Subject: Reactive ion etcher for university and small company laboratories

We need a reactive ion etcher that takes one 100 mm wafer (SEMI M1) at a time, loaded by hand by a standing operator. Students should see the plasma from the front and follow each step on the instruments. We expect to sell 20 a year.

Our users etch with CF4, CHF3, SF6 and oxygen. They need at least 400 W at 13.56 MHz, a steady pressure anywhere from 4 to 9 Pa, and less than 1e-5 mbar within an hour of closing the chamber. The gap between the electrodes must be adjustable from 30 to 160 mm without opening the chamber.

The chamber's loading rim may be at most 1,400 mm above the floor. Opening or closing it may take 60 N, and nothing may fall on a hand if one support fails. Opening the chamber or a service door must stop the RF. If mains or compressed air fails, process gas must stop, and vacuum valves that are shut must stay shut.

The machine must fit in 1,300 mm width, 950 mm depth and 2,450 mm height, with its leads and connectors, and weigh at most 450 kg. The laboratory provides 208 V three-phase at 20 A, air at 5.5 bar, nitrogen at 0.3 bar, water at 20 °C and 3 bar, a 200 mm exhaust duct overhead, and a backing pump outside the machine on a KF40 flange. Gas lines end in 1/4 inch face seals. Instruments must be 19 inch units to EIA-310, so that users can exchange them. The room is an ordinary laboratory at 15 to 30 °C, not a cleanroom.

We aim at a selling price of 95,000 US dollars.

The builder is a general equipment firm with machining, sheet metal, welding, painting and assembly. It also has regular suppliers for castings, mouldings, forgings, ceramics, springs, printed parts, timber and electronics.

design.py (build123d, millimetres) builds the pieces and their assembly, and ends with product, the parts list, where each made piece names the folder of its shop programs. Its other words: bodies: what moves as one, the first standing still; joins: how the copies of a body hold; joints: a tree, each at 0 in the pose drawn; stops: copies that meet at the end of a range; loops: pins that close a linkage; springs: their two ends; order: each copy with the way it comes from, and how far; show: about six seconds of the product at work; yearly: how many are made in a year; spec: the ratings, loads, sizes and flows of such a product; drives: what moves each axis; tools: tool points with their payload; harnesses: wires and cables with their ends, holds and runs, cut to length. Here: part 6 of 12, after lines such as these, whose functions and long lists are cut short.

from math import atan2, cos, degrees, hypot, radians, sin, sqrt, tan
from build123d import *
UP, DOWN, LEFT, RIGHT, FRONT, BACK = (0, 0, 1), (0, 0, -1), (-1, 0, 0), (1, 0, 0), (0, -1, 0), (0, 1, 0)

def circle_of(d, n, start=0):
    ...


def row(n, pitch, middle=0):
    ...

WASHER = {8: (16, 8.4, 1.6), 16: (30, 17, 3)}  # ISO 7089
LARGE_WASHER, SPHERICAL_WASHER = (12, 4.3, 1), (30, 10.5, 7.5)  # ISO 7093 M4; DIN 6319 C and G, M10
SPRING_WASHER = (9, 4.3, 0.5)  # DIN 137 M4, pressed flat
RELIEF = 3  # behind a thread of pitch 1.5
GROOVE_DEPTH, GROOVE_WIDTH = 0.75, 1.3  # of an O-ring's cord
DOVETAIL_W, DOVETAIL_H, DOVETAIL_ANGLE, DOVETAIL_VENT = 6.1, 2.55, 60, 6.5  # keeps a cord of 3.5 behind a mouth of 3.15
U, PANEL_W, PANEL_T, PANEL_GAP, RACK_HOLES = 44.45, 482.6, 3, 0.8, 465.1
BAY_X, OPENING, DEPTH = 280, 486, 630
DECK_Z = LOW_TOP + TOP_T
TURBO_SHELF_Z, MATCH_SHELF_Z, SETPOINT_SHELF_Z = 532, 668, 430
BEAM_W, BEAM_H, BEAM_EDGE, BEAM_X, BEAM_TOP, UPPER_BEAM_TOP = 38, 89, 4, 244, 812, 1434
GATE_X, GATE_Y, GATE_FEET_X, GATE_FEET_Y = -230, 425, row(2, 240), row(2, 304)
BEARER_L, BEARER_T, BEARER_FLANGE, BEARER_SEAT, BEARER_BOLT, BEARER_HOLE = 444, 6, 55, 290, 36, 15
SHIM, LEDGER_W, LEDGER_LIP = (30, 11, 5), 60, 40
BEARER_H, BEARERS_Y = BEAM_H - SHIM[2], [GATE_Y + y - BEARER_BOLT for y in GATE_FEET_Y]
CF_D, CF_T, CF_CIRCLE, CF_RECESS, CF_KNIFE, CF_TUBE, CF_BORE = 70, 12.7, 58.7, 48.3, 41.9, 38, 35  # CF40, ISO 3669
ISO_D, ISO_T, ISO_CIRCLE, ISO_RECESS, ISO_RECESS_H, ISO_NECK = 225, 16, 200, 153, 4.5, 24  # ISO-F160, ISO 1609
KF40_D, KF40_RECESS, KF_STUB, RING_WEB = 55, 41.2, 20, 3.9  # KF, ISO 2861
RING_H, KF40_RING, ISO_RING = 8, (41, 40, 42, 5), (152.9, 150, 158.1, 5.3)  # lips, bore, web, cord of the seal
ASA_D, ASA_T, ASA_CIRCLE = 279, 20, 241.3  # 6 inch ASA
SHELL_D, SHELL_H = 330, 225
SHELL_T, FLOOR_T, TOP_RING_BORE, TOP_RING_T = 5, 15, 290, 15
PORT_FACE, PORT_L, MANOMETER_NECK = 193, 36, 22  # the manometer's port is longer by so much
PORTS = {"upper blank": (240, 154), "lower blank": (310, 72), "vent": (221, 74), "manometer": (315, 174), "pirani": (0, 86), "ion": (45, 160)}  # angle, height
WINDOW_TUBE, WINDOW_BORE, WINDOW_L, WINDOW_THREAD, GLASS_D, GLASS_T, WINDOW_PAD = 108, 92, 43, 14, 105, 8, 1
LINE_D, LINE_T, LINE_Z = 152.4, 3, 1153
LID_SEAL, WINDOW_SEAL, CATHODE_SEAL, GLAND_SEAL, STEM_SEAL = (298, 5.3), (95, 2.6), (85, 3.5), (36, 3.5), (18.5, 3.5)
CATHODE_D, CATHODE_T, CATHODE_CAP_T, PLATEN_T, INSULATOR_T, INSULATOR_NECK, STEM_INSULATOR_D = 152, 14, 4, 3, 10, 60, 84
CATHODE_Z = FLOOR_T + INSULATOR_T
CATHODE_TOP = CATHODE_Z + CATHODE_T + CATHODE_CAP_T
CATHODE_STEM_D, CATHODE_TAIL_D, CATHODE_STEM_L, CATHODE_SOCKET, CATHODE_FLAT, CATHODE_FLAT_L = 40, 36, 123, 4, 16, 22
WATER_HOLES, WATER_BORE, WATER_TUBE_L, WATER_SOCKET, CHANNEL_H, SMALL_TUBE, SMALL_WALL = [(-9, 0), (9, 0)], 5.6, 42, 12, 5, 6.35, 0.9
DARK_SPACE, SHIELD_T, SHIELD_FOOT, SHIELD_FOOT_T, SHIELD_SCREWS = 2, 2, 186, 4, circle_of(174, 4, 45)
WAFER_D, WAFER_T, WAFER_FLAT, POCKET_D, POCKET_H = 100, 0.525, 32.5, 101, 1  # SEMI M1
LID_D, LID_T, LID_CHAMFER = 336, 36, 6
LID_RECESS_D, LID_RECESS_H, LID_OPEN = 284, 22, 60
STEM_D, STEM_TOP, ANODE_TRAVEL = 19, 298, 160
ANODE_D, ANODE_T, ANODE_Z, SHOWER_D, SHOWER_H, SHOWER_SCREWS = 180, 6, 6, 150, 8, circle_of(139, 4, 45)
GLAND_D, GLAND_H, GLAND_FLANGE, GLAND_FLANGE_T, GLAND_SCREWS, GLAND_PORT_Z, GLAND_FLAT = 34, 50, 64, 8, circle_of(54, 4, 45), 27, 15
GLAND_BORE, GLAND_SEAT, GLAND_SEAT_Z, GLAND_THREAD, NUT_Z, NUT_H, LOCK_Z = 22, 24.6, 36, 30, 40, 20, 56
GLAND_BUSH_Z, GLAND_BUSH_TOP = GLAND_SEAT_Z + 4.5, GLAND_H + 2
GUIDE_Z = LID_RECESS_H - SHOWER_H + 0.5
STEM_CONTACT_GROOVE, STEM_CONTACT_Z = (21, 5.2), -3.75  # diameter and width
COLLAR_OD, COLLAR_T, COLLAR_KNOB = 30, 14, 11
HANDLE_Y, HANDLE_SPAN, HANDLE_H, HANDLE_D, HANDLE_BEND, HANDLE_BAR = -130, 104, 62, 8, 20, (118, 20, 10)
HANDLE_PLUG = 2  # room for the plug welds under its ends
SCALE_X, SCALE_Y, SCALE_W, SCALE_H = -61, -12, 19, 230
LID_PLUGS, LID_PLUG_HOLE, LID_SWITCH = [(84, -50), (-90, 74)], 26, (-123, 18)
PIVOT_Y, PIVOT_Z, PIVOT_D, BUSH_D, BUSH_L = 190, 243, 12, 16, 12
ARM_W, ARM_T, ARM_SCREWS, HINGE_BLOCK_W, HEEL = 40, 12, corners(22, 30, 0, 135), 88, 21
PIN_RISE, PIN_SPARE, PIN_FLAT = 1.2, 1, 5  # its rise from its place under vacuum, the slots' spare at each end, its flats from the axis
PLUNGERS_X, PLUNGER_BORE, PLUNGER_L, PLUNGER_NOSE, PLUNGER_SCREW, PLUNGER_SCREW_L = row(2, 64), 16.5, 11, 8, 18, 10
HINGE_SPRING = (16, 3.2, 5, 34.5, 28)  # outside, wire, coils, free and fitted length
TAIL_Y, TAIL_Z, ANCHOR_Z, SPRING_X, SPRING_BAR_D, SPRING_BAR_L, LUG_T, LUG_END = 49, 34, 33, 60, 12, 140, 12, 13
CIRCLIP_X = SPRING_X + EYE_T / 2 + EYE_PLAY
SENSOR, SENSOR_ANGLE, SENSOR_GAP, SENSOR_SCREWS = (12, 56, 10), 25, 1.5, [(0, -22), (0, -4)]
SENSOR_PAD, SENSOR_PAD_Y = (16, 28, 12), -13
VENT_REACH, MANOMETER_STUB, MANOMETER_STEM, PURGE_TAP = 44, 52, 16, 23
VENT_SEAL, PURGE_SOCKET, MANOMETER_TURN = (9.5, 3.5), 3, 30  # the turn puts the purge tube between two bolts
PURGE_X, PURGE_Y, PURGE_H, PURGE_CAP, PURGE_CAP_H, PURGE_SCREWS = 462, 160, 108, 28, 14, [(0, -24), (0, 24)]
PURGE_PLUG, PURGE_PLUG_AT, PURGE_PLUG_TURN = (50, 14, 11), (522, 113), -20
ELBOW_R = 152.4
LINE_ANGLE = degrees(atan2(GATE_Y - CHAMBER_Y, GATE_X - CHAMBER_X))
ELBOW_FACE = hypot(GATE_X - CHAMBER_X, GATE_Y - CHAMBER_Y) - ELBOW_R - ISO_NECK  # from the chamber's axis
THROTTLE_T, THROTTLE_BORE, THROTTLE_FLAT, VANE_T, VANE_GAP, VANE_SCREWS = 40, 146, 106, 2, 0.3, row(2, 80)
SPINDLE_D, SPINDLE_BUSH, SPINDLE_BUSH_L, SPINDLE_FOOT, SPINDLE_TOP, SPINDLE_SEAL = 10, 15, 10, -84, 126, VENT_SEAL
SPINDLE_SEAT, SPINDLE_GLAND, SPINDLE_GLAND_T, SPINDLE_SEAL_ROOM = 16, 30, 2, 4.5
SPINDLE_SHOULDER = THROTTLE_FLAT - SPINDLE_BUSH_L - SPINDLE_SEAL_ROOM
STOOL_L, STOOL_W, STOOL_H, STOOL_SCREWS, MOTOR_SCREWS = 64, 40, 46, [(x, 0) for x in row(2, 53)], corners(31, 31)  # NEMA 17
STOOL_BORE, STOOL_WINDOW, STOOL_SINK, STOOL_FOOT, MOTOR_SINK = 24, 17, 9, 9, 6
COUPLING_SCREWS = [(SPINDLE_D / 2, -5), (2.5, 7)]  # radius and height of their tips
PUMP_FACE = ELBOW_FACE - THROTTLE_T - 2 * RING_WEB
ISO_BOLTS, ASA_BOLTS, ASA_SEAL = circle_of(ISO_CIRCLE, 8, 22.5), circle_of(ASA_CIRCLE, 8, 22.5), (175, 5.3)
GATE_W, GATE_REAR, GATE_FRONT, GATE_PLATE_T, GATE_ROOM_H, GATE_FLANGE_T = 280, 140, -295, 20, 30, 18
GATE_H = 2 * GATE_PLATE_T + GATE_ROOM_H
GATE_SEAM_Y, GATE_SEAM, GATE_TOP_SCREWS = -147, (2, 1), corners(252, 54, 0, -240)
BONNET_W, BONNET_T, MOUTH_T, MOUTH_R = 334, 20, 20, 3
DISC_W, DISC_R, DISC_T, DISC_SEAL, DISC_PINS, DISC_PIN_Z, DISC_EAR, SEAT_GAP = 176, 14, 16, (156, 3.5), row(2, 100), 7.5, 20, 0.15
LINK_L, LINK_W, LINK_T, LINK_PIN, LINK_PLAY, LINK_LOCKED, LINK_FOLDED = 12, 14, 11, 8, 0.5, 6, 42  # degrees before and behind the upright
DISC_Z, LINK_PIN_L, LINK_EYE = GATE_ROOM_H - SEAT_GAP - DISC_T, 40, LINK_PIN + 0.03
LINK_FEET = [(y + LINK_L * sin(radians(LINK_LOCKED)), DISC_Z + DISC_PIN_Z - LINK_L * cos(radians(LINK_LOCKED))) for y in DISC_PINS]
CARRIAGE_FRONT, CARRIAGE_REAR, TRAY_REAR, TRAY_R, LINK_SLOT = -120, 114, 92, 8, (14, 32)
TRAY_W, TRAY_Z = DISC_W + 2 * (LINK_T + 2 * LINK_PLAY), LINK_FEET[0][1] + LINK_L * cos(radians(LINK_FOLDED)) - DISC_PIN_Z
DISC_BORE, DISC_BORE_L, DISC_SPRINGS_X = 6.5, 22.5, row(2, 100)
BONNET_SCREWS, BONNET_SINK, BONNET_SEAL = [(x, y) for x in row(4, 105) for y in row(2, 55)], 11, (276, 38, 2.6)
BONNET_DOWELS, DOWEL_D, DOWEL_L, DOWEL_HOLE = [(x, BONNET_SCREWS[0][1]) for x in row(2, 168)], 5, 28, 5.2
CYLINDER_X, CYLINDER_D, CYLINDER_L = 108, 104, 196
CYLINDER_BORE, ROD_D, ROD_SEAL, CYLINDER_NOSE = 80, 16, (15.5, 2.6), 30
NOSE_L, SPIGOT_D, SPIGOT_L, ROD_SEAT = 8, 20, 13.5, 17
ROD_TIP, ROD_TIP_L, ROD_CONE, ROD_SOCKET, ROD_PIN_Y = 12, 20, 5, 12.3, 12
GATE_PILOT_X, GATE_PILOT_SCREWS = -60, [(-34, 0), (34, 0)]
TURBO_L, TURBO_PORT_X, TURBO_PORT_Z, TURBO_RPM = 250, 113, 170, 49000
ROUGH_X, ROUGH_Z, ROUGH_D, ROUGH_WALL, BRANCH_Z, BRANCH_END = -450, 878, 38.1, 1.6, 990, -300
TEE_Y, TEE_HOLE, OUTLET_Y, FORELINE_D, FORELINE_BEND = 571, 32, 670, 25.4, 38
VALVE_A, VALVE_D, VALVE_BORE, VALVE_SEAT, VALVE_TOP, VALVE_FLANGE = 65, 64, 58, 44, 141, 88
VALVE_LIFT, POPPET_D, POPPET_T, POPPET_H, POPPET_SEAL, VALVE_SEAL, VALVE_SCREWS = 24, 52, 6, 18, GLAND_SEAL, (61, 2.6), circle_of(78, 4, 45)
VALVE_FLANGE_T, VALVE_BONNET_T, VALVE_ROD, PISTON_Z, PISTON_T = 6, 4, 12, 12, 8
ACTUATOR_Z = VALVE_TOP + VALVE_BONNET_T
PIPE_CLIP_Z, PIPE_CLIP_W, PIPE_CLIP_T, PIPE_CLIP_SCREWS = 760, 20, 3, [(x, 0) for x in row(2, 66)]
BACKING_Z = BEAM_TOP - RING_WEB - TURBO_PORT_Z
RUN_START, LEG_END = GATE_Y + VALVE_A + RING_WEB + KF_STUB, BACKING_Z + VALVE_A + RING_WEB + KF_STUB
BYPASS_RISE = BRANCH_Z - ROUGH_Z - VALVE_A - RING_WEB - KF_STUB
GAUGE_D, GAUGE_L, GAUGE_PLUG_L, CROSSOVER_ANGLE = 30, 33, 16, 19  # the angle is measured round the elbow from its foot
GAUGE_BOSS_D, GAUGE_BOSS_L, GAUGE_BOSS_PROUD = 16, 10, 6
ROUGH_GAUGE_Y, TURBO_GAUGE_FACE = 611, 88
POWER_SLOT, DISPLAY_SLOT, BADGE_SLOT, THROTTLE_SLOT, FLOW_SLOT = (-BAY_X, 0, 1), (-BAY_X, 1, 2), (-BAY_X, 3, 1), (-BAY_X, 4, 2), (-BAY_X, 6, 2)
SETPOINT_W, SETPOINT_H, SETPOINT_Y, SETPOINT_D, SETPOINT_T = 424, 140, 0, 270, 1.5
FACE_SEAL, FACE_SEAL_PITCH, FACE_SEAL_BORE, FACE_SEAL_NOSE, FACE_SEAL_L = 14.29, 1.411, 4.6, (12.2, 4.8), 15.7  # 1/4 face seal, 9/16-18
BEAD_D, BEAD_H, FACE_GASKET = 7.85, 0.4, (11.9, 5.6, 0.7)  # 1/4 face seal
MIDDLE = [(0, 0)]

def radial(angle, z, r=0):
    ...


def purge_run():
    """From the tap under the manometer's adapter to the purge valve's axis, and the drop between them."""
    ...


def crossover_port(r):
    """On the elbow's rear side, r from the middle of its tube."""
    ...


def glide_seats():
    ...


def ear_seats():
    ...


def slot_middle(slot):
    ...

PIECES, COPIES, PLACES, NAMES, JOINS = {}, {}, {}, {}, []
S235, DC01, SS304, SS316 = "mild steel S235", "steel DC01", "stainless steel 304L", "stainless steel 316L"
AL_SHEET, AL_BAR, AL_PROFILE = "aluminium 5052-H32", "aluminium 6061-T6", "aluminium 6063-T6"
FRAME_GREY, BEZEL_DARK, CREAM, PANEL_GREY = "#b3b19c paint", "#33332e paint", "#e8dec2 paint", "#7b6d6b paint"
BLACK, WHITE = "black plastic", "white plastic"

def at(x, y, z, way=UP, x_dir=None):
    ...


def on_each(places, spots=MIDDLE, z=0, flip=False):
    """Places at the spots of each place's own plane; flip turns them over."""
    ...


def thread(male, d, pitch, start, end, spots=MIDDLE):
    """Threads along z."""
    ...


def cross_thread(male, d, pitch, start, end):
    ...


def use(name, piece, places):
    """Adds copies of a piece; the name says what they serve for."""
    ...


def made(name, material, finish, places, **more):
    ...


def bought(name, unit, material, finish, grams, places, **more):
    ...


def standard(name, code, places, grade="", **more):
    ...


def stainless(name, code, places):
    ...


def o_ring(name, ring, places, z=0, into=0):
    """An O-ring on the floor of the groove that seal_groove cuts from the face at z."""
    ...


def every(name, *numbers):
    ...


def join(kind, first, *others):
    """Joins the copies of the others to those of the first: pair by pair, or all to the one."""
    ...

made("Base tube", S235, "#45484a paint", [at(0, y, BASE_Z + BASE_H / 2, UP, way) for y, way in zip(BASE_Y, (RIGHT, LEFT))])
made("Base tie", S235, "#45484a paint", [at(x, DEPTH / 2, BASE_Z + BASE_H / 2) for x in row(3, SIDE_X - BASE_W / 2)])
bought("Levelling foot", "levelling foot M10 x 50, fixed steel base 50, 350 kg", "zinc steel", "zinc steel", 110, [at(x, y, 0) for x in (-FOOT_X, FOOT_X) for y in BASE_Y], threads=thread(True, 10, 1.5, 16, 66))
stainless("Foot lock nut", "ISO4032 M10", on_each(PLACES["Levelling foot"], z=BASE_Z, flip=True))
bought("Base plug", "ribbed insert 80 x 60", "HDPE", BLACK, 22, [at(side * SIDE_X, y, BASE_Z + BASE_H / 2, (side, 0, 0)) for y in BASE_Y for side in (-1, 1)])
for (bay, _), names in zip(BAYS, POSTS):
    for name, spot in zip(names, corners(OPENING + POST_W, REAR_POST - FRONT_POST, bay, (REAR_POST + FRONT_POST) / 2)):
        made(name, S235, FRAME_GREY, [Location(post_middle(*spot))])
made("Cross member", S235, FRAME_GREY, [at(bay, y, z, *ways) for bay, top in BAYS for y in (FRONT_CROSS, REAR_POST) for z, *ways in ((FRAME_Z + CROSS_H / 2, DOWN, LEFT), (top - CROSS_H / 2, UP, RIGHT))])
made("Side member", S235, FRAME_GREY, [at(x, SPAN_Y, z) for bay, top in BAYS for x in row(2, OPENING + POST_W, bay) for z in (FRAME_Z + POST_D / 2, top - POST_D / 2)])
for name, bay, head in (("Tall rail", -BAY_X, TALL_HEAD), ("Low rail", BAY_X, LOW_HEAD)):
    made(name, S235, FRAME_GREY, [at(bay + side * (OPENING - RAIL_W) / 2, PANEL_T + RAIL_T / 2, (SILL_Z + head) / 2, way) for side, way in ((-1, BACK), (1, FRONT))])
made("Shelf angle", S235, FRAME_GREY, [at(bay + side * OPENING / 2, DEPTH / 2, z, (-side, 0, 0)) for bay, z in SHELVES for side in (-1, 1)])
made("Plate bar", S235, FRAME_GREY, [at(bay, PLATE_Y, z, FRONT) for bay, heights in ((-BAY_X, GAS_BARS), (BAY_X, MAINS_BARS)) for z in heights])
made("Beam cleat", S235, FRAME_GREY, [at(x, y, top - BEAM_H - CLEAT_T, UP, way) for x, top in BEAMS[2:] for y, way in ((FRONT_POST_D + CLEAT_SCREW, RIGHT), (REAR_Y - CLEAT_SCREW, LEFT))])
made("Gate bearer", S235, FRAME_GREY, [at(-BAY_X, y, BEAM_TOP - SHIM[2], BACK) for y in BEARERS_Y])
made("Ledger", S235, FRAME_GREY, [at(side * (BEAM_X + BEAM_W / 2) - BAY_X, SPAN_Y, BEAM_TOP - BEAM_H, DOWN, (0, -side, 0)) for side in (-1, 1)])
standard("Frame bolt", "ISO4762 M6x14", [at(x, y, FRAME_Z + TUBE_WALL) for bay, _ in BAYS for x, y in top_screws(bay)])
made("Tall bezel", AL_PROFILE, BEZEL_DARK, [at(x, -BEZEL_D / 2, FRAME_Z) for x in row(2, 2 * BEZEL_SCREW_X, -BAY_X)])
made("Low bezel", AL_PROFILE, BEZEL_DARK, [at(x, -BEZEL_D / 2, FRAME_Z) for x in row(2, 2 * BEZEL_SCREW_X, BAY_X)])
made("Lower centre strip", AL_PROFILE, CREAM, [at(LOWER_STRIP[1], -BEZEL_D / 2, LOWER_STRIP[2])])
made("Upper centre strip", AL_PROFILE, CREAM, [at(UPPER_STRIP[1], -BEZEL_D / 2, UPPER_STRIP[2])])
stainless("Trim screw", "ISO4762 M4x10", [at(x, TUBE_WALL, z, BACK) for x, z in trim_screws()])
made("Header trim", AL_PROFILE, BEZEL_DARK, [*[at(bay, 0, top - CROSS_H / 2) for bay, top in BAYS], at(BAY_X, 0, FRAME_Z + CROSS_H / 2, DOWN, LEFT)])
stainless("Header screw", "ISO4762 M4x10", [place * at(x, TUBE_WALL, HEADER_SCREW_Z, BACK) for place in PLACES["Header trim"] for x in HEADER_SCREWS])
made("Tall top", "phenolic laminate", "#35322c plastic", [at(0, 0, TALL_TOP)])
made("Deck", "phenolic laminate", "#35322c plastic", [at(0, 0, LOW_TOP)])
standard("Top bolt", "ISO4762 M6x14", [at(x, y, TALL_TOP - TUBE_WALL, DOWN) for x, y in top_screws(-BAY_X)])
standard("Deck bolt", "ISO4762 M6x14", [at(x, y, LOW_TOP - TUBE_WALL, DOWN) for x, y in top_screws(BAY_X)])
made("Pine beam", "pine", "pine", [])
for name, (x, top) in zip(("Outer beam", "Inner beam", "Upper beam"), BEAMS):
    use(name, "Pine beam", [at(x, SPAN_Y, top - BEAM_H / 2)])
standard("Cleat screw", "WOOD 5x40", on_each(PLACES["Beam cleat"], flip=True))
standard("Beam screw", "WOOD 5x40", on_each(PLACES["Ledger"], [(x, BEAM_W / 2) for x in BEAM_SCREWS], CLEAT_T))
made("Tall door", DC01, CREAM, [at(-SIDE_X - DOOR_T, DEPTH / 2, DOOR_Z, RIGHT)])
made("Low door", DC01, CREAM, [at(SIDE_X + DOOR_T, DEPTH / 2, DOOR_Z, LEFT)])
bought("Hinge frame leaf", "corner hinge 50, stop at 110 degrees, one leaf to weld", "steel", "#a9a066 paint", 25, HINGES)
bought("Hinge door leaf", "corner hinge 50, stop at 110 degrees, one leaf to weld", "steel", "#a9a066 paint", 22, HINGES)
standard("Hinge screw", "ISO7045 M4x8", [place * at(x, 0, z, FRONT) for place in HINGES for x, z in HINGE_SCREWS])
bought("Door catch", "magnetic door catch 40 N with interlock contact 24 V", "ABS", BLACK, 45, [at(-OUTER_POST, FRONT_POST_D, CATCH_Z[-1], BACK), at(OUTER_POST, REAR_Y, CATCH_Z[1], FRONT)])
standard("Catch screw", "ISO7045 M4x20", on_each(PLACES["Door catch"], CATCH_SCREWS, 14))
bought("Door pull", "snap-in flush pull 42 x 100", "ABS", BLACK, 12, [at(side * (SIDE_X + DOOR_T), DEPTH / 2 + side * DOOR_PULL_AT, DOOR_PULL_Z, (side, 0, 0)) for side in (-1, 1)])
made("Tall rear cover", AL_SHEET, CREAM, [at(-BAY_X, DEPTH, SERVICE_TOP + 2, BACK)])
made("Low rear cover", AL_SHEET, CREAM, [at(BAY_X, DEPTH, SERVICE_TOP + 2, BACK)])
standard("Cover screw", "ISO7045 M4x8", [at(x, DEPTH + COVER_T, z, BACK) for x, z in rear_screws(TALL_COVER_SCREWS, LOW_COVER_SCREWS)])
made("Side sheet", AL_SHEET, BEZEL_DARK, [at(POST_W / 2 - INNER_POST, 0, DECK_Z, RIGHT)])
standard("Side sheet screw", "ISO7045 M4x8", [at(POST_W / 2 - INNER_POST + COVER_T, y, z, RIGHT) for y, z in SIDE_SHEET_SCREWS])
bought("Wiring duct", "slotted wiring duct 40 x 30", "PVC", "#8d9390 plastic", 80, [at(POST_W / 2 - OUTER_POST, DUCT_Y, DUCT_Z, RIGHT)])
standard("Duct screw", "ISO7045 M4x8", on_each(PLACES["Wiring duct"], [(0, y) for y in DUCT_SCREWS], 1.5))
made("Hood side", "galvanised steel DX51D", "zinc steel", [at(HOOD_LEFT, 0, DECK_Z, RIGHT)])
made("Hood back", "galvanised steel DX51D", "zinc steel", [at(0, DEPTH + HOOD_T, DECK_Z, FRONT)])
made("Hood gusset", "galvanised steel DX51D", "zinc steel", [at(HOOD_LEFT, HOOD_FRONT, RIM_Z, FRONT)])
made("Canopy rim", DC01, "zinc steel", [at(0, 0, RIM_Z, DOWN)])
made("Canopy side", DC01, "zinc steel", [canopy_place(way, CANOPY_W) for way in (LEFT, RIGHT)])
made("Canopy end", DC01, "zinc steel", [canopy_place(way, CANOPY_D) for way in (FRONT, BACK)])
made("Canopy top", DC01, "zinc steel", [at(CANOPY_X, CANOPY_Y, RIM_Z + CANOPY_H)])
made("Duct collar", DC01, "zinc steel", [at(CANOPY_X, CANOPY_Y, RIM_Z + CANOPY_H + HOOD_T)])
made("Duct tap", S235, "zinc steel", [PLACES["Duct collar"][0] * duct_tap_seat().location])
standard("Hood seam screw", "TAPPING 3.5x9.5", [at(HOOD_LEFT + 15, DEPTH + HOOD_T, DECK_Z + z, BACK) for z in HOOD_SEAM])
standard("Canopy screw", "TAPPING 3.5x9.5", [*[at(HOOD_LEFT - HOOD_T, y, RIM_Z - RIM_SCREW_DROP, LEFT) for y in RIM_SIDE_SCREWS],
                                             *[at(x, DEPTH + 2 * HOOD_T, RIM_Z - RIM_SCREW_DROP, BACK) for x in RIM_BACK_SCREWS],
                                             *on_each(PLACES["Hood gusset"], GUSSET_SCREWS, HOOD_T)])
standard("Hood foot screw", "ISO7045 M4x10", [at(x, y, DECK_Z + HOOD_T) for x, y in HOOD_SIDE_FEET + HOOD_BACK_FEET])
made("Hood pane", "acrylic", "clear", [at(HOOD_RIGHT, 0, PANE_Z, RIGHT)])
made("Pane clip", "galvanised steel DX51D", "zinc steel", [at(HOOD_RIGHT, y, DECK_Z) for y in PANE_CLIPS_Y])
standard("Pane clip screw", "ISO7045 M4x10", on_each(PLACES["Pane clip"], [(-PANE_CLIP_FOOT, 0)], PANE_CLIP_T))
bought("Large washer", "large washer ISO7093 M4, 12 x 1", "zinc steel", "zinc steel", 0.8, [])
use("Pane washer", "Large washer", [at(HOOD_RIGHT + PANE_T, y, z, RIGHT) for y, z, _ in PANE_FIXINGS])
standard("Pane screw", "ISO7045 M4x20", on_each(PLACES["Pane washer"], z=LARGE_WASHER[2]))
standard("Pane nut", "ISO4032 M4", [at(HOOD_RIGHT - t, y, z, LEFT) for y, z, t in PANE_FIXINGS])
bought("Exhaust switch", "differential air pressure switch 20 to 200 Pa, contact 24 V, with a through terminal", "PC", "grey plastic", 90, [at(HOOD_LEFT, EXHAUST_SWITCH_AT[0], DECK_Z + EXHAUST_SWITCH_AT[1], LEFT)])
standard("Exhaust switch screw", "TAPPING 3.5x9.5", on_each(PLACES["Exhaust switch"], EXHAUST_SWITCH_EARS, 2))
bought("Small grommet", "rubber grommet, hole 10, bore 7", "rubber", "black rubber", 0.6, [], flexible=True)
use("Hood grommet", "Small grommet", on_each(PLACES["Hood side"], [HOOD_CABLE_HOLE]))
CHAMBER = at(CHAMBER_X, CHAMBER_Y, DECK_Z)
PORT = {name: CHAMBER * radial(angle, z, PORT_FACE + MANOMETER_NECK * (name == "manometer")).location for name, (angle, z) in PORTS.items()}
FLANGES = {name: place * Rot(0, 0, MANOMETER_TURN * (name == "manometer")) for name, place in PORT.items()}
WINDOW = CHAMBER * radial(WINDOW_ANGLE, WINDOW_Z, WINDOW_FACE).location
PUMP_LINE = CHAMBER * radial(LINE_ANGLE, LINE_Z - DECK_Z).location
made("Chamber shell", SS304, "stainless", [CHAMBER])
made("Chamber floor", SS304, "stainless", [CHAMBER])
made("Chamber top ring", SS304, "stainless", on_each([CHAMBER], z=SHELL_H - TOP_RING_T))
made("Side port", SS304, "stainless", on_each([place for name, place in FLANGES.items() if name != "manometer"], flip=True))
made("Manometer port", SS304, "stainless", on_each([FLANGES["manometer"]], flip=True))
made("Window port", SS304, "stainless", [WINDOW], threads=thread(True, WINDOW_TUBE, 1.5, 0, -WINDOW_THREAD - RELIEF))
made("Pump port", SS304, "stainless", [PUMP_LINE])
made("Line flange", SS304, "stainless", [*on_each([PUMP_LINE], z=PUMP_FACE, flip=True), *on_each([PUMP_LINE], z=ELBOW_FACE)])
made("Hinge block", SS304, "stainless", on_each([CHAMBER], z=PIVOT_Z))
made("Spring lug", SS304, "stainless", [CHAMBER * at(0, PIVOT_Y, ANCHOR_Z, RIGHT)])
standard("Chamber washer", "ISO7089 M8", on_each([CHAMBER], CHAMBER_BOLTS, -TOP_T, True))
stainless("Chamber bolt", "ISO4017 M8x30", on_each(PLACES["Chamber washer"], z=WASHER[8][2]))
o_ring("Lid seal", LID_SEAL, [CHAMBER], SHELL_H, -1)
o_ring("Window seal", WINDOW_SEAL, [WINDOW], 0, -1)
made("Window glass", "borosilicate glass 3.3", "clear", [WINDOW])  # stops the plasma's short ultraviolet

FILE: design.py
made("Window pad", "PTFE", WHITE, on_each([WINDOW], z=GLASS_T))
made("Window ring", AL_BAR, "aluminium", [WINDOW], threads=thread(False, WINDOW_TUBE, 1.5, -WINDOW_THREAD, 0))

# Cathode
CATHODE = CHAMBER * Pos(0, 0, CATHODE_Z)
made("Cathode insulator", "ceramic Al2O3", WHITE, on_each([CHAMBER], z=FLOOR_T))
o_ring("Insulator seal", CATHODE_SEAL, [CHAMBER], FLOOR_T, -1)
o_ring("Cathode seal", CATHODE_SEAL, [CATHODE], 0, 1)
made("Cathode", SS304, "stainless", [CATHODE])
made("Cathode cap", SS304, "stainless", on_each([CATHODE], z=CATHODE_T))
made("Cathode stem", SS304, "stainless", [CATHODE], threads=thread(True, CATHODE_STEM_D, 1.5, -51, -30))
made("Water tube", SS316, "stainless", on_each([CATHODE], WATER_HOLES, WATER_SOCKET - CATHODE_STEM_L - WATER_TUBE_L))
join("braze", "Cathode", "Cathode cap", "Cathode stem")
join("braze", "Cathode stem", "Water tube")
bought("Reducing union", "double-ferrule reducing union 6.35 to 6", "stainless steel 316", "stainless", 30, [])
use("Water union", "Reducing union", on_each(PLACES["Water tube"], flip=True))
join("crimp", "Water union", "Water tube")  # the nut swages the ferrules onto the tube
made("Stem insulator", "PEEK", "#c9bfa5 plastic", on_each([CHAMBER], flip=True))
bought("Cathode nut", "slotted lock nut KM8 M40x1.5", "stainless steel 304", "stainless", 90, on_each([CHAMBER], z=-INSULATOR_T, flip=True), threads=thread(False, CATHODE_STEM_D, 1.5, 0, 9))
made("Dark space shield", SS304, "stainless", on_each([CHAMBER], z=FLOOR_T))
stainless("Shield screw", "ISO4762 M4x10", on_each([CHAMBER], SHIELD_SCREWS, FLOOR_T + SHIELD_FOOT_T))
made("Cathode cover", "ceramic Al2O3", WHITE, on_each([CHAMBER], z=CATHODE_TOP))
bought("Wafer", "silicon wafer 100 x 0.525", "silicon", "#555a6e plastic", 9.5, on_each([CHAMBER], z=CATHODE_TOP + PLATEN_T - POCKET_H), prop=True)
join("rests", "Cathode cap", "Cathode cover")
join("rests", "Cathode cover", "Wafer")

# Lid and anode
LID = CHAMBER * Pos(0, 0, SHELL_H)
LID_TOP = LID * Pos(0, 0, LID_T)
PIVOT = CHAMBER * Pos(0, PIVOT_Y, PIVOT_Z)
made("Lid", SS304, "stainless", [LID])
made("Handle bar", SS304, "stainless", on_each([LID_TOP], [(0, HANDLE_Y)]))
made("Lid handle", SS304, "stainless", on_each(PLACES["Handle bar"], z=HANDLE_PLUG))
join("weld", "Handle bar", "Lid", "Lid handle")  # TIG
made("Gap scale", SS304, "stainless", [LID_TOP * at(SCALE_X, SCALE_Y, 0, BACK)])
join("weld", "Lid", "Gap scale")
made("Gland", SS304, "stainless", [LID_TOP], threads=thread(True, GLAND_THREAD, 1.5, GLAND_H, GLAND_SEAT_Z + RELIEF))
o_ring("Gland seal", GLAND_SEAL, [LID_TOP], 0, 1)
stainless("Gland screw", "ISO4762 M5x16", on_each([LID_TOP], GLAND_SCREWS, GLAND_FLANGE_T))
o_ring("Stem seal", STEM_SEAL, [LID_TOP], GLAND_SEAT_Z + STEM_SEAL[1] / 2)
made("Gland bush", "bronze CuSn12", "bronze", on_each([LID_TOP], z=GLAND_H))
bought("Stem contact", "louvred contact band 5 wide, cut for a rod of 19, silver plated, 60 A", "beryllium copper", "silver", 0.5, on_each(PLACES["Gland bush"], z=STEM_CONTACT_Z), flexible=True)
made("Stem guide", "PEEK", "#c9bfa5 plastic", on_each([LID], z=GUIDE_Z))
join("press", "Gland", "Stem guide")
made("Gland nut", SS304, "stainless", on_each([LID_TOP], z=NUT_Z), threads=thread(False, GLAND_THREAD, 1.5, 0, GLAND_BUSH_TOP - NUT_Z - RELIEF))
made("Anode", AL_BAR, "aluminium", on_each([LID], z=ANODE_Z), threads=thread(False, 10, 1, 0, ANODE_T + 2))
made("Anode stem", SS304, "stainless", on_each([LID], z=ANODE_Z + ANODE_T + 2), threads=thread(True, 10, 1, -8, -2))
made("Shower plate", AL_BAR, "aluminium", on_each([LID], z=LID_RECESS_H - SHOWER_H))
stainless("Shower screw", "ISO4762 M3x10", on_each(PLACES["Shower plate"], SHOWER_SCREWS, 3.5, True))
made("Stem collar", SS304, "stainless", on_each([LID_TOP], z=NUT_Z + NUT_H + ANODE_TRAVEL))
bought("Collar screw", "knurled thumb screw M4x16", "stainless steel 304", "stainless", 8, [PLACES["Stem collar"][0] * at(-STEM_D / 2 - 16, 0, COLLAR_T / 2, LEFT)], threads=thread(True, 4, 0.7, 0, -16))
bought("Stem lock screw", "knurled thumb screw M4x16, soft tip", "stainless steel 304", "stainless", 8, [LID_TOP * at(0, STEM_D / 2 + 16, LOCK_Z, BACK)], threads=thread(True, 4, 0.7, 0, -16))
bought("Lid plug", "baseplate blank bolt 25.4 with FKM ring", "stainless steel 304", "stainless", 210, on_each([LID_TOP], LID_PLUGS), threads=thread(True, 25.4, 1.814, -22, -12))
bought("Lid plug nut", "baseplate nut 1-14", "stainless steel 304", "stainless", 20, on_each([LID], LID_PLUGS, LID_RECESS_H, True), threads=thread(False, 25.4, 1.814, 0, 7))
bought("Vacuum switch", "vacuum interlock switch 24 V, 50 mbar, M10x1 with seal", "stainless steel 304", "#b9b59c paint", 140, [LID_TOP * Pos(*LID_SWITCH) * Rot(0, 0, 40)], threads=thread(True, 10, 1, 0, -10))
bought("Tube fitting", "double-ferrule tube fitting 6, M10x1 with seal", "stainless steel 316", "stainless", 22, [], threads=thread(True, 10, 1, 0, -5))
use("Hose fitting", "Tube fitting", [LID_TOP * at(0, GLAND_FLAT, GLAND_PORT_Z, BACK)])
bought("Corrugated hose", "corrugated 316L hose DN12, 170 long, with a bent tube end of 6", "stainless steel 316", "stainless", 75, [LID_TOP])
join("crimp", "Hose fitting", "Corrugated hose")
made("Hinge arm", AL_BAR, "aluminium", [PIVOT])
stainless("Arm screw", "ISO4762 M6x20", on_each([LID_TOP], ARM_SCREWS, ARM_T))
bought("Hinge bush", "sintered bronze bush 12 x 16 x 12", "bronze", "bronze", 8, [PIVOT * at(side * ARM_W / 2, 0, 0, (-side, 0, 0)) for side in (-1, 1)])
made("Hinge pin", "stainless steel 303", "stainless", [PIVOT * at(0, 0, 0, RIGHT)])
made("Hinge plunger", "bronze CuSn12", "bronze", on_each([PIVOT], [(x, 0) for x in PLUNGERS_X], -PIN_FLAT - PLUNGER_L))
made("Hinge spring", "spring steel", "zinc steel", on_each(PLACES["Hinge plunger"], flip=True))  # the pair lifts with 1020 N against 790 N on the pin
bought("Hinge set screw", "hexagon socket set screw M18x1.5, 10 long, flat point, with locking patch", "stainless steel 304", "stainless", 16, [],
       threads=thread(True, PLUNGER_SCREW, 1.5, 0, -PLUNGER_SCREW_L))
use("Plunger screw", "Hinge set screw", on_each(PLACES["Hinge spring"], z=HINGE_SPRING[4] + PLUNGER_SCREW_L))
use("Rise screw", "Hinge set screw", on_each([PIVOT], [(x, 0) for x in PLUNGERS_X], PIVOT_D / 2 + PIN_RISE + PLUNGER_SCREW_L))  # set so that the vented lid lies on its seal all round
made("Spring bar", "stainless steel 303", "stainless", [PIVOT * at(0, TAIL_Y, TAIL_Z, RIGHT), *PLACES["Spring lug"]])
join("press", "Hinge arm", "Hinge bush", "Spring bar-1")
join("press", "Spring lug", "Spring bar-2")
STRUTS = [CHAMBER * at(x, PIVOT_Y, ANCHOR_Z, (0, TAIL_Y, PIVOT_Z + TAIL_Z - ANCHOR_Z), RIGHT) for x in (-SPRING_X, SPRING_X)]
# Shut, the pair gives 26 N m against the lid's 32; open, 31 against 15, so that one alone just holds it there, but lets it fall from halfway
GAS_SPRING = "traction gas spring 22/8 with eyes, oil damped, 260 to 320 N, stroke 65"
bought("Gas spring tube", GAS_SPRING, "stainless steel 304", "stainless", 260, STRUTS)
bought("Gas spring rod", GAS_SPRING, "stainless steel 304", "stainless", 70, STRUTS)
bought("Circlip", "shaft circlip DIN 471 8 x 0.8", "stainless spring steel 301", "stainless", 0.3,
       [bar * Rot(turn, 0, 0) * Pos(0, 0, CIRCLIP_X + 0.05) for bar in PLACES["Spring bar"] for turn in (0, 180)], flexible=True)
join("snap", "Spring bar", "Circlip")
# The flag lifts straight off the sensor's end, 113 from the pivot: it is out of range once the lid's front edge is 8 up
made("Sensor block", SS304, "stainless", [])
use("Sensor pad", "Sensor block", [CHAMBER * radial(SENSOR_ANGLE, SHELL_H - SENSOR_GAP - SENSOR[1] / 2, SHELL_D / 2).location])
use("Lid flag", "Sensor block", [LID * Rot(0, 0, SENSOR_ANGLE - 90) * Pos(0, (LID_D + SENSOR_PAD[1]) / 2 - SENSOR_PAD_Y)])
join("weld", "Chamber shell", "Sensor pad")
join("weld", "Lid", "Lid flag")
bought("Lid sensor", "inductive safety sensor 24 V with M8 socket, 12 x 10 x 56, range 4 on all metals", "PBT", BLACK, 20, on_each(PLACES["Sensor pad"], z=SENSOR_PAD[2]))
stainless("Sensor screw", "ISO4762 M3x16", on_each(PLACES["Lid sensor"], SENSOR_SCREWS, SENSOR[2]))

# Gauges and valves on the chamber
bought("Copper gasket", "CF copper gasket CF40", "copper", "copper", 13, list(PORT.values()))
stainless("Port bolt", "ISO4017 M6x25", on_each(FLANGES.values(), circle_of(CF_CIRCLE, 6, 30), CF_T))
bought("Port blank", "CF blank flange CF40, stainless", "stainless steel 304", "stainless", 327, [PORT["upper blank"], PORT["lower blank"]])
made("Vent adapter", SS304, "stainless", [PORT["vent"]])
VENT = PORT["vent"] * Pos(0, 0, CF_T)
o_ring("Vent seal", VENT_SEAL, [VENT], 0, -1)
bought("Vent valve body", "solenoid vent valve 2/2, 24 V 6 W, with nipple and elbow", "stainless steel 304", "stainless", 130, [VENT], threads=thread(True, 10, 1, -3, -10))
bought("Vent valve coil", "solenoid vent valve 2/2, 24 V 6 W, with nipple and elbow", "epoxy and copper", "#e8401f plastic", 140, [VENT * at(0, 12, VENT_REACH, BACK) * Rot(0, 0, 35)])
made("Manometer adapter", SS304, "stainless", [PORT["manometer"]], threads=thread(True, FACE_SEAL, FACE_SEAL_PITCH, MANOMETER_STUB - FACE_SEAL_NOSE[1], MANOMETER_STUB - FACE_SEAL_L + 2.5))
MANOMETER = PORT["manometer"] * Pos(0, 0, MANOMETER_STUB + FACE_GASKET[2]) * Rot(0, 0, -30)
bought("Manometer stem", "capacitance manometer 1 Torr, 24 V, female 9/16-18 with gasket", "stainless steel 316", "stainless", 200, [MANOMETER], threads=thread(False, FACE_SEAL, FACE_SEAL_PITCH, -12.7, 0))
bought("Manometer head", "capacitance manometer 1 Torr, 24 V, female 9/16-18 with gasket", "aluminium and electronics", "#f5361a paint", 650, on_each([MANOMETER], z=MANOMETER_STEM))
bought("Manometer plug", "capacitance manometer 1 Torr, 24 V, female 9/16-18 with gasket", "ABS", BLACK, 40, [MANOMETER * at(0, 30, MANOMETER_STEM + 47, BACK)])
bought("Pirani flange", "Pirani gauge CF40, 24 V", "stainless steel 304", "stainless", 300, [PORT["pirani"]])
bought("Pirani head", "Pirani gauge CF40, 24 V", "aluminium and electronics", "#c9a54a paint", 90, on_each([PORT["pirani"]], z=CF_T))
ION_GAUGE = CHAMBER * Rot(0, 0, PORTS["ion"][0]) * Pos(PORT_FACE + CF_T + 58, 0, PORTS["ion"][1])
bought("Ion gauge flange", "glass hot-cathode ion gauge, CF40 side arm", "stainless steel 304", "stainless", 300, [PORT["ion"]])
bought("Ion gauge bulb", "glass hot-cathode ion gauge, CF40 side arm", "glass", "clear", 110, [ION_GAUGE])
bought("Ion gauge grid", "glass hot-cathode ion gauge, CF40 side arm", "tungsten", "stainless", 10, [ION_GAUGE])
PURGE_HEAD = at(PURGE_X, PURGE_Y, DECK_Z + PURGE_H - PURGE_CAP_H / 2, UP, purge_run()[0])
bought("Purge valve foot", "bellows purge valve 1/4, solenoid 24 V, on a foot", "aluminium", "black paint", 50, [at(PURGE_X, PURGE_Y, DECK_Z)])
bought("Purge valve barrel", "bellows purge valve 1/4, solenoid 24 V, on a foot", "aluminium", "#80505f paint", 120, PLACES["Purge valve foot"])
bought("Purge valve cap", "bellows purge valve 1/4, solenoid 24 V, on a foot", "stainless steel 316", "stainless", 75, [PURGE_HEAD],
       threads=cross_thread(False, 10, 1, (-PURGE_CAP / 2, 0, 0), (7 - PURGE_CAP / 2, 0, 0)))
use("Purge fitting", "Tube fitting", [PURGE_HEAD * at(-PURGE_CAP / 2, 0, 0, LEFT)])
standard("Purge valve screw", "ISO7045 M4x20", on_each(PLACES["Purge valve foot"], PURGE_SCREWS, 8))
bought("Purge plug", "in-line plug and cap, two poles", "PA6", WHITE, 6, [at(*PURGE_PLUG_AT, DECK_Z) * Rot(0, 0, PURGE_PLUG_TURN)])
join("rests", "Deck", "Purge plug")
made("Purge tube", SS316, "stainless", [PURGE_HEAD])
join("weld", "Purge tube", "Manometer adapter")  # TIG, in its socket
join("crimp", "Purge fitting", "Purge tube")


# Throttle and elbow
THROTTLE = PUMP_LINE * Pos(0, 0, (PUMP_FACE + ELBOW_FACE) / 2)
THROTTLE_UP = THROTTLE * at(0, 0, 0, BACK)
SPINDLE = THROTTLE_UP * Rot(0, 0, 90)
GATE = at(GATE_X, GATE_Y, BEAM_TOP)
made("Throttle body", AL_BAR, "aluminium", [THROTTLE])
made("Throttle bush", "PEEK", "#c9bfa5 plastic", [THROTTLE_UP * Pos(0, 0, z) for z in (SPINDLE_FOOT, SPINDLE_SHOULDER - SPINDLE_BUSH_L)])
made("Throttle gland", "PEEK", "#c9bfa5 plastic", on_each([THROTTLE_UP], z=THROTTLE_FLAT - SPINDLE_BUSH_L))
join("press", "Throttle body", "Throttle bush")
o_ring("Spindle seal", SPINDLE_SEAL, [THROTTLE_UP], THROTTLE_FLAT - SPINDLE_BUSH_L - SPINDLE_SEAL_ROOM / 2)
made("Throttle spindle", SS304, "stainless", [SPINDLE])
made("Throttle vane", SS304, "stainless", [SPINDLE * at(0, -VANE_T / 2, 0, FRONT)])
stainless("Vane washer", "DIN137 M4", on_each(PLACES["Throttle vane"], [(0, y) for y in VANE_SCREWS], VANE_T))  # a loose screw would fall into the pump
stainless("Vane screw", "ISO4762 M4x10", on_each(PLACES["Vane washer"], z=SPRING_WASHER[2]))
made("Motor stool", AL_BAR, "black anodised", on_each([THROTTLE_UP], z=THROTTLE_FLAT))
stainless("Stool screw", "ISO4762 M5x16", on_each(PLACES["Motor stool"], STOOL_SCREWS, STOOL_FOOT))
bought("Throttle motor case", "stepper motor NEMA 17 with encoder, 0.42 N m, 24 V", "steel", "black paint", 370, on_each(PLACES["Motor stool"], z=STOOL_H), threads=thread(False, 3, 0.5, 0, 4.5, MOTOR_SCREWS))
bought("Throttle motor shaft", "stepper motor NEMA 17 with encoder, 0.42 N m, 24 V", "steel", "stainless", 10, PLACES["Throttle motor case"])
stainless("Motor screw", "ISO4762 M3x16", on_each(PLACES["Motor stool"], MOTOR_SCREWS, STOOL_H - 12, True))
bought("Throttle coupling", "helical coupling 5 to 10, 20 x 26, for set screws", "aluminium", "aluminium", 16, on_each([THROTTLE_UP], z=SPINDLE_TOP),
       threads=[entry for r, z in COUPLING_SCREWS for entry in cross_thread(False, 4, 0.7, (0, 10, z), (0, r, z))])
stainless("Coupling screw", "ISO4026 M4x5", [PLACES["Throttle coupling"][0] * at(0, r + 5, z, BACK) for r, z in COUPLING_SCREWS])
LARGE_RINGS = [*[THROTTLE * Pos(0, 0, z) for z in row(2, THROTTLE_T + RING_WEB)], GATE * Pos(0, 0, -RING_WEB / 2)]
bought("Large centring ring", "ISO160 centring ring, stainless", "stainless steel 304", "stainless", 82.7, LARGE_RINGS)
bought("Outer ring", "ISO160 outer ring, aluminium", "aluminium", "aluminium", 50, on_each(LARGE_RINGS, z=-RING_WEB / 2))

o_ring("Large centring seal", ISO_RING[2:], LARGE_RINGS)
stainless("Line bolt", "ISO4017 M10x90", on_each([PUMP_LINE], ISO_BOLTS, PUMP_FACE - ISO_T, True))
stainless("Line nut", "ISO4032 M10", on_each([PUMP_LINE], ISO_BOLTS, ELBOW_FACE + ISO_T))
bought("Pump elbow", "butt-weld elbow 90 degrees, 152.4 x 3, short radius, with one tangent", "stainless steel 304", "stainless", 3600, [at(GATE_X, GATE_Y, LINE_Z - ELBOW_R) * Rot(0, 0, LINE_ANGLE - 180)])
made("Elbow flange", SS304, "stainless", on_each([GATE], z=GATE_H + GATE_FLANGE_T))
o_ring("Elbow seal", ASA_SEAL, PLACES["Elbow flange"], 0, 1)
stainless("Elbow washer", "ISO7089 M16", on_each(PLACES["Elbow flange"], ASA_BOLTS, ASA_T))
stainless("Elbow bolt", "ISO4017 M16x40", on_each(PLACES["Elbow washer"], z=WASHER[16][2]))

# Gate valve and turbopump
BONNET = GATE * at(0, GATE_FRONT, GATE_H / 2, FRONT)
CYLINDER = BONNET * Pos(CYLINDER_X, 0, BONNET_T)
made("Gate bottom plate", SS304, "stainless", [GATE])
made("Gate wall", SS304, "stainless", on_each([GATE], z=GATE_PLATE_T))
made("Gate seat plate", SS304, "stainless", on_each([GATE], z=GATE_H - GATE_PLATE_T))
made("Gate flange", SS304, "stainless", on_each([GATE], z=GATE_H))
standard("Gate top screw", "ISO7045 M4x8", on_each([GATE], GATE_TOP_SCREWS, GATE_H))
made("Gate mouth", SS304, "stainless", [BONNET])
join("weld", "Gate wall", "Gate bottom plate", "Gate seat plate")  # TIG
join("weld", "Gate mouth", "Gate bottom plate", "Gate wall", "Gate seat plate")  # inside all round, stitched outside
join("weld", "Gate seat plate", "Gate flange")
made("Gate carriage", AL_BAR, "dark grey anodised", on_each([GATE], z=GATE_PLATE_T))
made("Gate disc", SS304, "stainless", on_each([GATE], z=GATE_PLATE_T + DISC_Z))
CARRIAGE, DISC = PLACES["Gate carriage"][0], PLACES["Gate disc"][0]
made("Glide pad", "PEEK", "#c9bfa5 plastic", [CARRIAGE * seat.location for seat in glide_seats()])
use("Ear pad", "Glide pad", [DISC * seat.location for seat in ear_seats()])
# 1900 N on the seal takes about 1500 N of the rod, at a friction of 0.3 in all pads and links
made("Gate link", "PEEK", "#c9bfa5 plastic", [CARRIAGE * at(x - LINK_T / 2, y, z, RIGHT) * Rot(0, 0, LINK_LOCKED) for y, z in LINK_FEET for x in row(2, (DISC_W + TRAY_W) / 2)])
o_ring("Gate seal", DISC_SEAL, [DISC], DISC_T - DOVETAIL_H + DISC_SEAL[1] / 2)
stainless("Gate pin", f"ISO2338 {LINK_PIN}x{LINK_PIN_L}", [DISC * at(side * (DISC_W / 2 + LINK_T - LINK_PIN_L), y, DISC_PIN_Z, (side, 0, 0)) for y in DISC_PINS for side in (-1, 1)])
stainless("Carriage pin", f"ISO2338 {LINK_PIN}x{LINK_PIN_L}", [CARRIAGE * at(side * (DISC_W / 2 + LINK_PLAY), y, z, (side, 0, 0)) for y, z in LINK_FEET for side in (-1, 1)])
stainless("Rod pin", f"ISO2338 {DOWEL_D}x{DOWEL_L}", [CARRIAGE * Pos(CYLINDER_X, CARRIAGE_FRONT + ROD_PIN_Y, (GATE_ROOM_H - DOWEL_L) / 2)])
join("press", "Gate carriage", "Glide pad", "Carriage pin", "Rod pin")
join("press", "Gate disc", "Gate pin", "Ear pad")
made("Gate spring", "stainless steel 304", "stainless", [DISC * at(x, -DISC_W / 2, DISC_PIN_Z, BACK) for x in DISC_SPRINGS_X])
made("Gate bonnet", SS304, "stainless", [BONNET])
stainless("Bonnet dowel", f"ISO2338 {DOWEL_D}x{DOWEL_L}", on_each([BONNET], BONNET_DOWELS, -DOWEL_L / 2))
join("press", "Gate mouth", "Bonnet dowel")
bought("Bonnet seal", "O-ring 192 x 2.6, laid in an oblong groove", "rubber FKM", "black rubber", 6, on_each([BONNET], z=(GROOVE_DEPTH - 0.5) * BONNET_SEAL[2]))
stainless("Bonnet screw", "ISO4762 M6x20", on_each([BONNET], BONNET_SCREWS, BONNET_T / 2))
o_ring("Rod seal", ROD_SEAL, [CYLINDER], ROD_SEAL[1] / 2 - ROD_SEAT)
GATE_CYLINDER = "air cylinder 80 x 168, nose M30x1.5, cross-drilled rod end, two reed switches, 2700 N at 5.5 bar"
bought("Gate cylinder case", GATE_CYLINDER, "aluminium", "#33302e paint", 1500, [CYLINDER], threads=thread(True, CYLINDER_NOSE, 1.5, 0, -NOSE_L))
bought("Gate cylinder rod", GATE_CYLINDER, "stainless steel 304", "stainless", 500, [CYLINDER])
bought("Gate cylinder plate", GATE_CYLINDER, "aluminium", "white paint", 4, on_each([CYLINDER], z=CYLINDER_L))
join("glue", "Gate cylinder case", "Gate cylinder plate")  # its rating plate
bought("Gate pilot body", "solenoid air valve 4/2, 24 V 6 W, spring return", "aluminium", "aluminium", 140, on_each([BONNET], [(GATE_PILOT_X, -12)], BONNET_T))
bought("Gate pilot coil", "solenoid air valve 4/2, 24 V 6 W, spring return", "epoxy and copper", BLACK, 180, on_each(PLACES["Gate pilot body"], z=34))
standard("Gate pilot screw", "ISO7045 M4x20", on_each(PLACES["Gate pilot body"], GATE_PILOT_SCREWS, 12))
# The valve is bolted to the pump line first; the shims then take up 2 either way in height and tilt, and the bearers' wide holes 2.5 in plan
bought("Gate shim", "laminated peel shim 30 x 11, 3 to 7 thick", "stainless steel 304", "stainless", 24, on_each([GATE], [(x, y) for x in GATE_FEET_X for y in GATE_FEET_Y], -SHIM[2]))
bought("Gate foot washer", "spherical washer and seat DIN 6319 M10, 30 x 7.5", "zinc steel", "zinc steel", 30, on_each(PLACES["Gate shim"], z=-BEARER_T, flip=True))
stainless("Gate foot bolt", "ISO4017 M10x30", on_each(PLACES["Gate foot washer"], z=SPHERICAL_WASHER[2]))
TURBO = GATE * at(0, 0, -RING_WEB, DOWN, LEFT)
bought("Turbopump case", "turbomolecular pump ISO-F160 with splinter screen, 685 l/s, motor 420 W, water cooled, backing KF40, foreline gauge port M10x1", "stainless steel 304", "stainless", 12400, [TURBO],
       threads=cross_thread(False, 10, 1, (0, TURBO_GAUGE_FACE, TURBO_PORT_Z), (0, TURBO_GAUGE_FACE - GAUGE_BOSS_L, TURBO_PORT_Z)))
bought("Turbopump rotor", "turbomolecular pump ISO-F160 with splinter screen, 685 l/s, motor 420 W, water cooled, backing KF40, foreline gauge port M10x1", "aluminium", "aluminium", 1800, [TURBO])
stainless("Pump bolt", "ISO4017 M10x30", on_each([TURBO], ISO_BOLTS, ISO_T))

# Roughing and backing lines: the roughing valve, then the foreline valve
VALVES = [at(ROUGH_X, GATE_Y + VALVE_A, ROUGH_Z, FRONT), at(ROUGH_X, TEE_Y, BACKING_Z + VALVE_A, DOWN)]
SIDE_PORTS = [valve * at(0, VALVE_A, VALVE_A, FRONT) for valve in VALVES]
made("Angle valve body", SS304, "stainless", VALVES)
made("Angle valve port", SS304, "stainless", SIDE_PORTS)
join("weld", "Angle valve body", "Angle valve port")
made("Poppet", SS304, "stainless", on_each(VALVES, z=VALVE_SEAT))
o_ring("Poppet seal", POPPET_SEAL, PLACES["Poppet"], DOVETAIL_H - POPPET_SEAL[1] / 2)
made("Valve bonnet", SS304, "stainless", on_each(VALVES, z=VALVE_TOP))
made("Stem bellows", SS316, "stainless", on_each(VALVES, z=VALVE_TOP, flip=True))
join("weld", "Valve bonnet", "Stem bellows")  # micro-plasma, as is its other end to the poppet
o_ring("Actuator seal", VALVE_SEAL, VALVES, VALVE_TOP, -1)
ACTUATOR, ACTUATORS, STEM_END = "air cylinder 63 x 24, spring shuts with 600 N", on_each(VALVES, z=ACTUATOR_Z), VALVE_SEAT + POPPET_H - ACTUATOR_Z
bought("Valve actuator case", ACTUATOR, "aluminium", "#7a4058 paint", 450, [ACTUATORS[0], ACTUATORS[1] * Rot(0, 0, 90)], threads=thread(False, 4, 0.7, 0, 12, VALVE_SCREWS))
bought("Valve actuator cap", ACTUATOR, "aluminium", "#3a3836 paint", 150, on_each(ACTUATORS, z=52))
bought("Valve actuator rod", ACTUATOR, "stainless steel 304", "stainless", 180, ACTUATORS, threads=thread(True, 8, 1.25, STEM_END, STEM_END - 8))
stainless("Actuator screw", "ISO4762 M4x20", on_each(ACTUATORS, VALVE_SCREWS, -VALVE_FLANGE_T - VALVE_BONNET_T, True))
BACKING_PORT = at(GATE_X - TURBO_PORT_X - RING_WEB / 2, GATE_Y, BACKING_Z, LEFT)
bought("Weld flange", "KF40 weld stub for tube 38.1, 20 long", "stainless steel 304", "stainless", 60, [*on_each([SIDE_PORTS[0], *VALVES], z=-RING_WEB, flip=True), at(ROUGH_X, OUTLET_Y, ROUGH_Z, FRONT)])
bought("Reducing flange", "KF40 weld stub for tube 25.4, 20 long", "stainless steel 304", "stainless", 70, [*on_each(SIDE_PORTS[1:], z=-RING_WEB, flip=True), BACKING_PORT * Pos(0, 0, RING_WEB / 2)])
made("Bypass riser", SS304, "stainless", [at(ROUGH_X, GATE_Y, BRANCH_Z - BYPASS_RISE)])
made("Bypass pipe", SS304, "stainless", [at(BRANCH_END, GATE_Y, BRANCH_Z, LEFT, DOWN)])
made("Roughing pipe", SS304, "stainless", [at(ROUGH_X, RUN_START, ROUGH_Z, BACK)])
made("Tee leg", SS304, "stainless", [at(ROUGH_X, TEE_Y, LEG_END)])
made("Backing pipe", SS304, "stainless", [at(ROUGH_X, GATE_Y, BACKING_Z)])
bought("Backing bellows", "formed bellows with weld ends 25.4, 36 long", "stainless steel 316", "stainless", 25, on_each(PLACES["Reducing flange"][1:], z=KF_STUB))
bought("Pipe clip", "rubber-lined saddle clip 38, slotted feet", "zinc steel", "zinc steel", 55, [at(ROUGH_X, BEARERS_Y[1] + BEARER_T, PIPE_CLIP_Z, BACK)])
standard("Pipe clip screw", "ISO4762 M6x14", on_each(PLACES["Pipe clip"], PIPE_CLIP_SCREWS, PIPE_CLIP_T))
join("clamp", "Pipe clip", "Tee leg")
join("weld", "Pump elbow", "Elbow flange", "Line flange-2", "Bypass pipe")  # TIG
join("weld", "Bypass riser", "Bypass pipe", "Weld flange-1")
join("weld", "Roughing pipe", "Weld flange-2", "Weld flange-4", "Tee leg")
join("weld", "Tee leg", "Weld flange-3")
join("weld", "Backing pipe", "Reducing flange-1", "Backing bellows")
join("weld", "Backing bellows", "Reducing flange-2")
KF_JOINTS = [place * Pos(0, 0, -RING_WEB / 2) * Rot(0, 0, turn) for place, turn in ((SIDE_PORTS[0], 90), (VALVES[0], -90), (VALVES[1], 0), (SIDE_PORTS[1], 0))] + [BACKING_PORT]
bought("Centring ring", "KF40 centring ring, stainless", "stainless steel 304", "stainless", 6, KF_JOINTS)
o_ring("Centring seal", KF40_RING[2:], KF_JOINTS)
bought("Clamp half", "hinged clamp for KF40, with wing nut", "aluminium", "aluminium", 33, [place * Rot(turn, 0, 0) for place in KF_JOINTS for turn in (0, 180)])
bought("Clamp bolt", "hinged clamp for KF40, with wing nut", "zinc steel", "zinc steel", 14, on_each(KF_JOINTS, [((KF40_D + 15) / 2 + 8, 0)]))
for k, flanges in enumerate((("Angle valve port-1", "Weld flange-1"), ("Angle valve body-1", "Weld flange-2"), ("Angle valve body-2", "Weld flange-3"), ("Angle valve port-2", "Reducing flange-1"),
                             ("Turbopump case", "Reducing flange-2"))):
    for half in every("Clamp half", 2 * k + 1, 2 * k + 2):
        join("clamp", half, *flanges)

# Gauge tubes: the first feels the chamber's side of the gate, the second the roughing line, the third the turbopump's foreline
GAUGE_PORTS = [PLACES["Pump elbow"][0] * crossover_port(LINE_D / 2 + GAUGE_BOSS_PROUD).location, at(ROUGH_X, ROUGH_GAUGE_Y, ROUGH_Z - ROUGH_D / 2 - GAUGE_BOSS_PROUD, DOWN),
               TURBO * radial(90, TURBO_PORT_Z, TURBO_GAUGE_FACE).location]
made("Gauge boss", SS304, "stainless", on_each(GAUGE_PORTS[:2], z=-GAUGE_BOSS_L), threads=thread(False, 10, 1, 0, GAUGE_BOSS_L))
join("weld", "Pump elbow", "Gauge boss-1")
join("weld", "Roughing pipe", "Gauge boss-2")
GAUGE_TUBE = "thermocouple gauge tube 1 to 1000 mTorr, M10x1 with seal and octal plug"
bought("Thermocouple gauge", GAUGE_TUBE, "steel", "#a9bfbd paint", 45, GAUGE_PORTS, threads=thread(True, 10, 1, 0, -8))
bought("Gauge plug", GAUGE_TUBE, "bakelite", BLACK, 12, on_each(GAUGE_PORTS, z=GAUGE_L))
join("press", "Thermocouple gauge", "Gauge plug")

# Rack panels
def face_of(slot):
    x, z = slot_middle(slot)
    return at(x, 0, z, FRONT)


def on_panel(slot, spots, z=0):
    return on_each([face_of(slot)], spots, z)


def behind(*names, spots=MIDDLE, t=PANEL_T):
    return [place for name in names for place in on_each(PLACES[name], spots, -t, True)]


SETPOINT = at(BAY_X, SETPOINT_Y, SETPOINT_SHELF_Z + SETPOINT_H / 2, FRONT)
made("Power panel", AL_SHEET, PANEL_GREY, [face_of(POWER_SLOT)])
made("Display panel", AL_SHEET, "#484143 paint", [face_of(DISPLAY_SLOT)])
made("Small blank panel", AL_SHEET, PANEL_GREY, [face_of(BADGE_SLOT)])
